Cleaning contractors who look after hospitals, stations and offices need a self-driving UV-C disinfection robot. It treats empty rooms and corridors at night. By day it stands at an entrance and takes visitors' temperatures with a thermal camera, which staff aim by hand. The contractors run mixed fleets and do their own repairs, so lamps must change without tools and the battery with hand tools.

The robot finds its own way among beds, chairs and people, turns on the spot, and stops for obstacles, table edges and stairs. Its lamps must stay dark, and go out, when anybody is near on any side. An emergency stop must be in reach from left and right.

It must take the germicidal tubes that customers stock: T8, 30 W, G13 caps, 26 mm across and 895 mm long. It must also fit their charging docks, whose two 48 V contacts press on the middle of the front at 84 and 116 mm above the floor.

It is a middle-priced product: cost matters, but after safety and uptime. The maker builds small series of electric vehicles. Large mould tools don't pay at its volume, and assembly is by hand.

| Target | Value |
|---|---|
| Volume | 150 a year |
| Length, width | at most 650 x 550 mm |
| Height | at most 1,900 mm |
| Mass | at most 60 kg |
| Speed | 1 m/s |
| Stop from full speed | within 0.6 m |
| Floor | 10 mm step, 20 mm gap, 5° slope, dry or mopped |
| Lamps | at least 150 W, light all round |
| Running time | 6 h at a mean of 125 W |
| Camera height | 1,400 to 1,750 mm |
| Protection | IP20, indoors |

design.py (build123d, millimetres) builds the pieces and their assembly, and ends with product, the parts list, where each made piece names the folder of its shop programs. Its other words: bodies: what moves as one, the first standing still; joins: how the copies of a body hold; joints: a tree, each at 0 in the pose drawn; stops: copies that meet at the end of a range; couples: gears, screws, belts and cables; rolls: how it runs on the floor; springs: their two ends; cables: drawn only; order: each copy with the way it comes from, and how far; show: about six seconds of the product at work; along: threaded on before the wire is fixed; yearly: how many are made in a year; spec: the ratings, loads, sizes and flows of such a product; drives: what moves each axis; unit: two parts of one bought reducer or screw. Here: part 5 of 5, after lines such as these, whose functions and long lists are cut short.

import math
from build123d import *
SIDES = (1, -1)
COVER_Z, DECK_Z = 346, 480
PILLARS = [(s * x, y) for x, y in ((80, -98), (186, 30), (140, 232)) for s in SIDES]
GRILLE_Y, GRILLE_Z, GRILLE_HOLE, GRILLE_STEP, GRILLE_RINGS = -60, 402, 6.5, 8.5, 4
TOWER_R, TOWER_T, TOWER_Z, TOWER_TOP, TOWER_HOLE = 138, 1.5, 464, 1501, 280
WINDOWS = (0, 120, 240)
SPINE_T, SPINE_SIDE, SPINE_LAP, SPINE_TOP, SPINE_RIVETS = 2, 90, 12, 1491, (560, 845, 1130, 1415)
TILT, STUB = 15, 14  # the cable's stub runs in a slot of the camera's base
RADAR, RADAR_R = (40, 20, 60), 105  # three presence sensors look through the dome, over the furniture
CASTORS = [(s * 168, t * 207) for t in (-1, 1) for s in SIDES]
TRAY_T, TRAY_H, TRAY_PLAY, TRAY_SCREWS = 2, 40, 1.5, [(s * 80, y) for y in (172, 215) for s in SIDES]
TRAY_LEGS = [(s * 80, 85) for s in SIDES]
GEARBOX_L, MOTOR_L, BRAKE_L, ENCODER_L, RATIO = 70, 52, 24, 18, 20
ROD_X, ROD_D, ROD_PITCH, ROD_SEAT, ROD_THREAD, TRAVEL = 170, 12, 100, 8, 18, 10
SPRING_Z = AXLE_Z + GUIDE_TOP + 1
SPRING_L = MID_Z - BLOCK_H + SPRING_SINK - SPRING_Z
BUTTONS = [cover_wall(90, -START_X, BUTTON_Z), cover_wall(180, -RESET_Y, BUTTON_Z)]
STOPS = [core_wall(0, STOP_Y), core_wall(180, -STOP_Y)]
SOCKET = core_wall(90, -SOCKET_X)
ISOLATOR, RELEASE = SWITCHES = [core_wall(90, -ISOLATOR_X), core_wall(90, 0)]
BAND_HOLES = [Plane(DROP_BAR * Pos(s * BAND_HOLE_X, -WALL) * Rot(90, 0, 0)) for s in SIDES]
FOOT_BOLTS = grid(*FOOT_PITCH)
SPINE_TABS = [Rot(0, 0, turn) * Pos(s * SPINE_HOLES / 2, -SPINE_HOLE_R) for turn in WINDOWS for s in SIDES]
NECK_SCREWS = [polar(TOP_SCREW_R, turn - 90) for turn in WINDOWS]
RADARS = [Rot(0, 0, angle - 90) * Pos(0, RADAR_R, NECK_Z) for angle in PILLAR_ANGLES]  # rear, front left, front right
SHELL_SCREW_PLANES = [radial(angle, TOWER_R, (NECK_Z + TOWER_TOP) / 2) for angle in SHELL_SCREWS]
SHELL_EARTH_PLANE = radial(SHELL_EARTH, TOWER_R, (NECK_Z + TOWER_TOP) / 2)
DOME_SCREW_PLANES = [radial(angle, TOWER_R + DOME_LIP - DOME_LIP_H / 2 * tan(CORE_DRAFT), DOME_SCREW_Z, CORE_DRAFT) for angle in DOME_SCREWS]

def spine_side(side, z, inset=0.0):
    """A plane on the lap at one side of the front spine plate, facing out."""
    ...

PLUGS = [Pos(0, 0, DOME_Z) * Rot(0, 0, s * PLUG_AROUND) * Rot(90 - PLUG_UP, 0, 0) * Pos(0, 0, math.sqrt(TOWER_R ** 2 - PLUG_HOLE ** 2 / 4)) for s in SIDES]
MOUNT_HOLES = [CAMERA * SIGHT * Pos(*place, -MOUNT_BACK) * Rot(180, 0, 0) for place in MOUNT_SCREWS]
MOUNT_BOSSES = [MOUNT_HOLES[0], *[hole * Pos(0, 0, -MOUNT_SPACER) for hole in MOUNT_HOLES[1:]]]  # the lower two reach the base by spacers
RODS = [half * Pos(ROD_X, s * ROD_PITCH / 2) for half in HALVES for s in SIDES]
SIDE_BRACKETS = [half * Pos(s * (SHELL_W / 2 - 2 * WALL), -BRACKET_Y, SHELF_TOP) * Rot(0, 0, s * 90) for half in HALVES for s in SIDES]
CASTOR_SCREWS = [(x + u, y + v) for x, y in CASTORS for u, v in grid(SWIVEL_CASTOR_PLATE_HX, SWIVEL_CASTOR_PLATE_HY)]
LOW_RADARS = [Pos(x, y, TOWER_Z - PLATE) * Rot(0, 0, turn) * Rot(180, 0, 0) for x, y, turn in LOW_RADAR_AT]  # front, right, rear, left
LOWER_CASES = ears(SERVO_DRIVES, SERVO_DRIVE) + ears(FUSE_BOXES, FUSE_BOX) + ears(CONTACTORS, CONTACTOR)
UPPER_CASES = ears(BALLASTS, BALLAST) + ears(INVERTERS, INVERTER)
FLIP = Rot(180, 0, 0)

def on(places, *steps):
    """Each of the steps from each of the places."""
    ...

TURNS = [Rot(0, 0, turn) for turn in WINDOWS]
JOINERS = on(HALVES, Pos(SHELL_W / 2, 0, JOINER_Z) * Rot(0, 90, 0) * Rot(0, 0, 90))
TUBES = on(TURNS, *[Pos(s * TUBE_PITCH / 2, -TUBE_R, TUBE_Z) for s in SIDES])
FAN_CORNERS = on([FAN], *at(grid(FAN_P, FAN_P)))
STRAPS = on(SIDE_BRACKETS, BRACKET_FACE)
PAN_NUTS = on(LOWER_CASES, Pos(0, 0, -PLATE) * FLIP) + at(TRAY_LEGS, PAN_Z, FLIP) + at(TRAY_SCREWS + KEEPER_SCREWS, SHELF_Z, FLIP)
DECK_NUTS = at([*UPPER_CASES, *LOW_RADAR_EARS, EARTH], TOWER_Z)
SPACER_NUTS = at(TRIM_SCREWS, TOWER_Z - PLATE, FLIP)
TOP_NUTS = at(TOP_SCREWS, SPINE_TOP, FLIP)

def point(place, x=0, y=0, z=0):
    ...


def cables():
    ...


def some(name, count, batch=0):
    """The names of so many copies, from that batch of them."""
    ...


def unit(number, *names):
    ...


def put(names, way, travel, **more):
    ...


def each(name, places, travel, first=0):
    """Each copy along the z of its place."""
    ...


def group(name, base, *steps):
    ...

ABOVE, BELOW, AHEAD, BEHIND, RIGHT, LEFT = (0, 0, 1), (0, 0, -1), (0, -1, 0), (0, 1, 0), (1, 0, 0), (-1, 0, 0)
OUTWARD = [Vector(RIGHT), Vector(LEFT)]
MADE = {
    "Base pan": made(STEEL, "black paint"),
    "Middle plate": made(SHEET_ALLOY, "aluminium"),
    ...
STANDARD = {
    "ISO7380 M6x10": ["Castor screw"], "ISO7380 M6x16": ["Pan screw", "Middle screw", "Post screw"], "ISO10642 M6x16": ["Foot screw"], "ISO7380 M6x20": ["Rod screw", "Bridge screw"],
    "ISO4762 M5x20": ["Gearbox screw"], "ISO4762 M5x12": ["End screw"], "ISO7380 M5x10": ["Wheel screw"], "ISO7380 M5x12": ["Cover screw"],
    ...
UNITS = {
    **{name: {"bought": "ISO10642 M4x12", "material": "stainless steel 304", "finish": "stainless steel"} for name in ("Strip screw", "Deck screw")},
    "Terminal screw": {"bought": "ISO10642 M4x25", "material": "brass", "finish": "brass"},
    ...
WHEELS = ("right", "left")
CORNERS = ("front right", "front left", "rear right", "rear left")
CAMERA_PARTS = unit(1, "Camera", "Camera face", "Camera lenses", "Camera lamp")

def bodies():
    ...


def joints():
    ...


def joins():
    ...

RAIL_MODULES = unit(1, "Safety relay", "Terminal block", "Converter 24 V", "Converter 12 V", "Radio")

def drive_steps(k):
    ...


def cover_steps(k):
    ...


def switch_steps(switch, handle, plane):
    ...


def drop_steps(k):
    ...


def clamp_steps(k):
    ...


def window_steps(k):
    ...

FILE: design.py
def order():
    """The tower is bolted on and wired while the deck is open. Battery, fuses, wheels and motors come out behind the lower covers;
    for the I/O board and the lamp supply the upper cover slides up the tower."""
    over = TOWER_TOP - TOWER_Z + RADAR[2] + 10
    sensors, sensor_screws = some("Presence sensor", len(RADARS + LOW_RADARS)), some("Presence sensor screw", 2 * len(RADARS + LOW_RADARS))
    return [
        {"put": ["Base pan-1"]}, put(some("Castor nut", len(CASTOR_SCREWS)), ABOVE, 10), put(some("Pan nut", len(PAN_NUTS)), BELOW, 10),
        *[put(unit(k + 1, "Castor plate", "Castor fork", "Castor wheel"), BELOW, 80) for k in range(len(CASTORS))],
        *[{"put": some("Castor screw", len(CASTOR_SCREWS))[k::4] + some("Castor screw", len(CASTOR_SCREWS))[k + 1::4], "path": [[0, 0, -15], [5 * s, 0, 0], [0, 0, -55]]} for k, s in ((0, 1), (2, -1))],
        *[group(f"bracket {k + 1}", bracket, put(f"Bracket nut-{k + 1}", ABOVE, 5)) for k, bracket in enumerate(some("Cover bracket", 4, 1))],
        *[put(f"@bracket {k + 1}", ABOVE, 10) for k in range(len(SIDE_BRACKETS))], put(some("Bracket screw", len(SIDE_BRACKETS)), BELOW, 70),
        group("contacts", "Charging carrier-1", put(some("Charging strip", 2), AHEAD, 10), put(some("Strip screw", 4) + some("Terminal screw", 2), AHEAD, 30),
              put(some("Terminal sleeve", 2), BEHIND, 25), put(some("Terminal nut", 2), BEHIND, 15)),
        put("@contacts", AHEAD, 30), put(some("Carrier screw", 2), BEHIND, 15),
        put(some("Servo drive", 2) + some("Fuse box", 1) + some("Contactor", 3), ABOVE, 110), put(some("Lower case screw", len(LOWER_CASES)), ABOVE, 100),
        put(some("Tray leg", 2), ABOVE, 15), put("Battery tray-1", ABOVE, 30), put(some("Tray screw", len(TRAY_SCREWS + TRAY_LEGS)), ABOVE, 50),
        put(some("Rod foot", 4), ABOVE, 20), put(some("Guide rod", 4), ABOVE, 20), put(some("Pan washer", 4), BELOW, 5), put(some("Rod screw", 4), BELOW, 25), put(some("Stop washer", 4), ABOVE, 160),
        *drive_steps(0), *drive_steps(1),
        group("middle storey", "Middle plate-1", put("Rail-1", ABOVE, 15), put(some("Rail screw", 2), ABOVE, 15), put(some("Upper post", 4), ABOVE, 20), put(some("Post screw", 4) + some("Battery pad", 2), BELOW, 20),
              put(some("Lower post", 4), BELOW, 10), put(some("Middle screw", 4), ABOVE, 20), put("Computer-1", ABOVE, 10), put(some("Computer screw", 2), BELOW, 20),
              put(some("Edge socket", 2), ABOVE, 12), put(some("Edge socket nut", 2), BELOW, 8)),
        put("@middle storey", ABOVE, 140), put(some("Middle screw", 4, 1), ABOVE, 20), put(some("Pan screw", 4), BELOW, 70),
        put("Battery-1", BEHIND, 220), put("Battery keeper-1", BEHIND, 40), put(some("Keeper screw", 2), ABOVE, 15),
        put(some("Pillar", len(PILLARS)) + some("Lidar spacer", 4) + some("Board spacer", 4), ABOVE, 15),
        group("lidar", unit(1, "Lidar", "Lidar window"), put("Lidar plate-1", BELOW, 10), put(some("Lidar screw", 4), BELOW, 12)),
        put("@lidar", ABOVE, 20), put(some("Lidar plate screw", 4), ABOVE, 100),
        put(["Gyroscope-1", "IO board-1", "Release battery-1"], ABOVE, 110), put(some("Gyroscope screw", 2) + some("Board screw", 4) + some("Release battery screw", 2), ABOVE, 60),
        put(RAIL_MODULES, ABOVE, 110),
        group("light bar", "Light lens-1", put("Light board-1", BEHIND, 10), put(some("Light screw", 2), BEHIND, 12)),
        group("slot", "Slot floor-1", put("@light bar", BELOW, 30),
              *[step for k, plane in enumerate(STOPS) for step in (put(unit(k + 1, "Stop button body", "Stop button head"), plane.z_dir, 20), put(f"Stop button nut-{k + 1}", -plane.z_dir, 15),
                                                                   put(f"Stop button contacts-{k + 1}", -plane.z_dir, 15))],
              put(unit(1, "Charge socket", "Charge socket insert", "Charge socket pins"), -SOCKET.z_dir, 20), put("Charge socket nut-1", SOCKET.z_dir, 15),
              *switch_steps("Isolator", "key", ISOLATOR), *switch_steps("Release switch", "handle", RELEASE)),
        group("drop sensors", "Drop bar-1", *each("Drop bar nut", on(BAND_HOLES, FLIP), 5), *drop_steps(0), *drop_steps(1)),
        group("band", "Black band-1", put("@drop sensors", BEHIND, 15), *each("Drop bar screw", BAND_HOLES, 12)),
        put("@slot", ABOVE, 230), put("@band", ABOVE, 170), put(some("Band screw", len(PILLARS)), ABOVE, 40),
        group("upper storey", "Tower deck-1", put(some("Foot nut", len(FOOT_BOLTS)) + some("Spacer nut", len(SPACER_NUTS)), BELOW, 10), put(some("Deck nut", len(DECK_NUTS)) + ["Grommet-1"], ABOVE, 10),
              put(some("Ballast", 3) + ["Inverter-1"], BELOW, 60), put(some("Upper case screw", len(UPPER_CASES)) + ["Earth screw-1"], BELOW, 60),
              put(sensors[len(RADARS):], BELOW, 10), put(sensor_screws[2 * len(RADARS):], BELOW, 70),
              put(unit(1, "Fan", "Fan rotor", "Fan leads"), LEFT, 20), put(some("Fan screw", 4), RIGHT, 15), put("Fan gasket-1", RIGHT, 15),
              *[{"put": [f"Fan nut-{k + 1}"], "path": [[-7, 0, 0], [0, math.copysign(20, corner.position.Y - GRILLE_Y), 0]]} for k, corner in enumerate(FAN_CORNERS)],
              put(unit(1, "Loudspeaker", "Loudspeaker magnet", "Loudspeaker cone", "Loudspeaker terminals"), LEFT, 40), put(some("Loudspeaker screw", 4), LEFT, 10), put(some("Cover spacer", 4), ABOVE, 12)),
        put("@upper storey", ABOVE, 120), put(some("Post screw", 4, 1), ABOVE, 20),
        group("top", "Top plate-1", put(some("Top nut", len(TOP_NUTS)), BELOW, 5), put("Earth screw-2", ABOVE, 10)),
        *[group(f"spine {k + 1}", f"Spine plate-{k + 1}", put(some("Holder standoff", 4, k), point(turn, 0, 1), 10)) for k, turn in enumerate(TURNS)],
        group("tower", "Foot flange-1", *[put(f"@spine {k + 1}", ABOVE, SPINE_TOP - TOWER_Z + 10) for k in range(len(WINDOWS))], *clamp_steps(0), *clamp_steps(1), *clamp_steps(2),
              *[put(some("Seam rivet", len(SPINE_RIVETS), k), point(TURNS[k] * spine_side(1, 0).location, z=1) - point(TURNS[k] * spine_side(1, 0).location), 15) for k in range(len(WINDOWS))],
              put("@top", ABOVE, 10), put(some("Top rivet", len(SPINE_TABS)), ABOVE, 12),
              put(sensors[:len(RADARS)], ABOVE, 10), put(sensor_screws[:2 * len(RADARS)], ABOVE, 70), *window_steps(0), *window_steps(1), *window_steps(2)),
        put("@tower", ABOVE, 30), put(some("Foot screw", len(FOOT_BOLTS)), ABOVE, 25),
        group("lid", "Upper cover-1",
              *[step for k, plane in enumerate(BUTTONS) for step in (put(unit(k + 1, "Push button body", "Push button"), plane.z_dir, 45), put(f"Push button nut-{k + 1}", -plane.z_dir, 40))],
              *[put(unit(k + 1, "Antenna base", "Antenna"), ABOVE, 15) for k in (0, 1)], put(some("Antenna nut", 2), BELOW, 12)),
        put("@lid", ABOVE, over + DECK_Z - COVER_Z), put("Deck plate-1", ABOVE, over), put(some("Deck screw", 4), ABOVE, 15),
        put("Tower shell-1", ABOVE, over), put("Earth stud-1", SHELL_EARTH_PLANE.z_dir, 15), put("Earth nut-1", -SHELL_EARTH_PLANE.z_dir, 10),
        group("neck", "Neck ring-1", *each("Neck insert", DOME_SCREW_PLANES, 12), *each("Shell nut", on(SHELL_SCREW_PLANES, FLIP), 8)),
        put("@neck", ABOVE, RADAR[2] + 10), put(some("Neck screw", len(NECK_SCREWS)), ABOVE, 35), *each("Shell screw", SHELL_SCREW_PLANES, 15),
        group("eye", "Visor-1", put(some("Visor insert", len(MOUNT_BOSSES)), BEHIND, 12), put(some("Camera spacer", 2), BEHIND, 12),
              put([*CAMERA_PARTS, "Camera base-1"], BEHIND, 130), put(some("Camera screw", len(MOUNT_HOLES)), BEHIND, 15)),
        group("head", "Dome-1", {"put": ["@eye"], "path": [[0, -10, 0], [0, -110, 65]]}, *each("Dome plug", PLUGS, 12)),
        put("@head", ABOVE, RADAR[2] + 10), *each("Dome screw", DOME_SCREW_PLANES, 20),
        *cover_steps(0), *cover_steps(1), *each("Cover screw", STRAPS, 15),
        *each("Joiner", JOINERS, 25), *[put(some("Joiner screw", 2, k), out, 25) for k, out in enumerate(OUTWARD)],
        *[put(unit(k + 1, "UV tube", "UV tube caps"), place.y_axis.direction * -1, 60, turn={"at": list(place.position), "axis": list(ABOVE), "angle": 90}) for k, place in enumerate(TUBES)],
    ]


product = {
    "name": "UV-C disinfection robot",
    "yearly": 150,
    "pieces": {**{name: {"folder": name.lower().replace(" ", "_"), **piece} for name, piece in MADE.items()},
               **{name: {"bought": size} for size, names in STANDARD.items() for name in names}, **UNITS},
    "bodies": bodies(),
    "joins": joins(),
    "joints": joints(),
    "stops": [*[{"joint": f"{side} suspension", "at": end, "between": between} for k, side in enumerate(WHEELS)
                for end, between in ((TRAVEL, unit(k + 1, "Wheel carrier", "Buffer")), (-TRAVEL, [f"Guide bush-{4 * k + 2}", f"Stop washer-{2 * k + 1}"]))],
              *[{"joint": "camera tilt", "at": s * TILT, "between": ["Camera-1", "Camera base-1"]} for s in SIDES]],
    "springs": [{"copy": f"Wheel spring-{k + 1}", "from": [f"{WHEELS[k // 2]} carrier", list(point(rod, z=SPRING_Z))], "to": ["chassis", list(point(rod, z=SPRING_Z + SPRING_L))]} for k, rod in enumerate(RODS)],
    "couples": [{"follows": f"{side} rotor", "drive": f"{side} wheel", "ratio": RATIO, "between": unit(k + 1, "Gearbox input", "Gearbox output"), "unit": True} for k, side in enumerate(WHEELS)],
    # 0.64 N m, 1.9 at the peak, and 3000 rpm through 20:1 at 90%
    "drives": [{"joint": f"{side} wheel", "by": unit(k + 1, "Motor stator", "Motor rotor"), "rated": 11.5, "peak": 34, "speed": 900, "brake": True} for k, side in enumerate(WHEELS)],
    # It also turns on the spot, at 180 degrees a second, with the wheels running against each other
    "rolls": {"along": list(AHEAD), "wheels": [[f"{side} wheel", f"Wheel tread-{k + 1}"] for k, side in enumerate(WHEELS)]
              + [[f"{corner} castor", f"Castor wheel-{k + 1}"] for k, corner in enumerate(CORNERS)]},
    # Rails
    #   48 V, 30 A fuse: battery through the keyed isolator to the fuse box. From there: drive contactor 20 A, lamp contactor 10 A, charge contactor 15 A, both converters 5 A
    #     Each contactor precharges its load before it closes. The start button wakes the battery. The hand charger has the battery's own port, which gives no current out
    #   24 V, 5 A: converter to terminal block; from there safety relay, I/O board, radio and release battery. The relay feeds the presence and drop sensors,
    #     and the board passes it to fan, light bar, gyroscope, start button and charge coil
    #   12 V, 5 A: converter to computer, which feeds lidar and camera through their Ethernet cables and drives the loudspeaker
    #   230 V, 0.9 A, floating: inverter to three ballasts; a two-core lead to each of the twelve holders
    # Earth: inverter to the deck's screw, from there to the top plate, which is riveted to spine and reflectors, and on to the shell's own stud
    # Motors: each servo drive has a six-core cable (three phases of 1 mm2 for 16 A peak, screen, 24 V brake) and an encoder cable, hung in loops for the wheel's travel
    # Speed: each drive passes its encoder's and Hall tracks on to the safety relay, which picks the lidar's field by speed and direction: 0.8 m at full speed,
    #   0.15 m at 0.3 m/s, and the bumper's outline at 0.1 m/s. Docking and reversing are held to that creep, from which it stops within a switching edge's travel.
    #   Down slopes it is held to 0.8 m/s
    # Protective stop: the lidar's field, the front presence sensor's near zone (a bed frame or table top) or a drop sensor that loses the floor, 0.6 m ahead.
    #   The drives ramp down at 1.5 m/s2 and keep their torque; it may creep back the way it came, and goes on by itself 2 s after the way is clear
    # Emergency stop: either button, either switching edge, or too high a speed. After the ramp the relay takes the torque off and drops the drive contactor,
    #   and the brakes close, until the reset button is pressed. It doesn't reset while a mirror contact shows a welded contactor
    # Lamps: the I/O board sends the relay a steady train of pulses, and on a second line its request. 30 s after a spoken warning the relay closes their contactor
    #   and enables the inverter, if it stands still and none of the seven presence sensors, each just tested, has found anybody in that time. The four low ones see
    #   right up to the covers, the three in the head over the furniture. The request's end or a person opens both, and a new request starts the 30 s again;
    #   only an emergency stop, lost pulses or a failed test wait for the reset button
    # Charging: a lead from each strip, fused with 0.1 A in its lug, lights a coupler on the I/O board. The board closes the charge contactor on the dock's probe
    #   voltage, opens it when the current ends or before it drives, and reads its mirror contact
    # Brake release: the switch at the rear feeds both brakes from the release battery, whatever the main battery's state; its second contact keeps the torque off
    # CAN: computer, gyroscope, battery and both servo drives meet on the I/O board
    # The leads of upper cover and camera lie in loops, so that cover and head lift 150 before they are unplugged at board, relay, radio and camera.
    #   Each bumper's lead has a loop too, so that its cover is drawn right off before it is unplugged under the middle plate
    "cables": cables(),
    "order": order(),
    "show": [
        {"move": {"camera tilt": TILT / 2}, "seconds": 0.6},
        {"move": {"roll": -120}, "seconds": 1.8},
        {"move": {f"{corner} swivel": 180 for corner in CORNERS}, "seconds": 0.6},
        {"move": {"roll": 500}, "seconds": 1.8},
        {"light": True, "seconds": 1.6},
    ],
    # 125 W is the mean over six hours of driving and treating; with the lamps lit it takes about 270 W
    "spec": {"size": [492, 580, 1686], "grams": 57000, "volts": 48, "watts": 125, "ip": 20, "run_hours": 6},
}
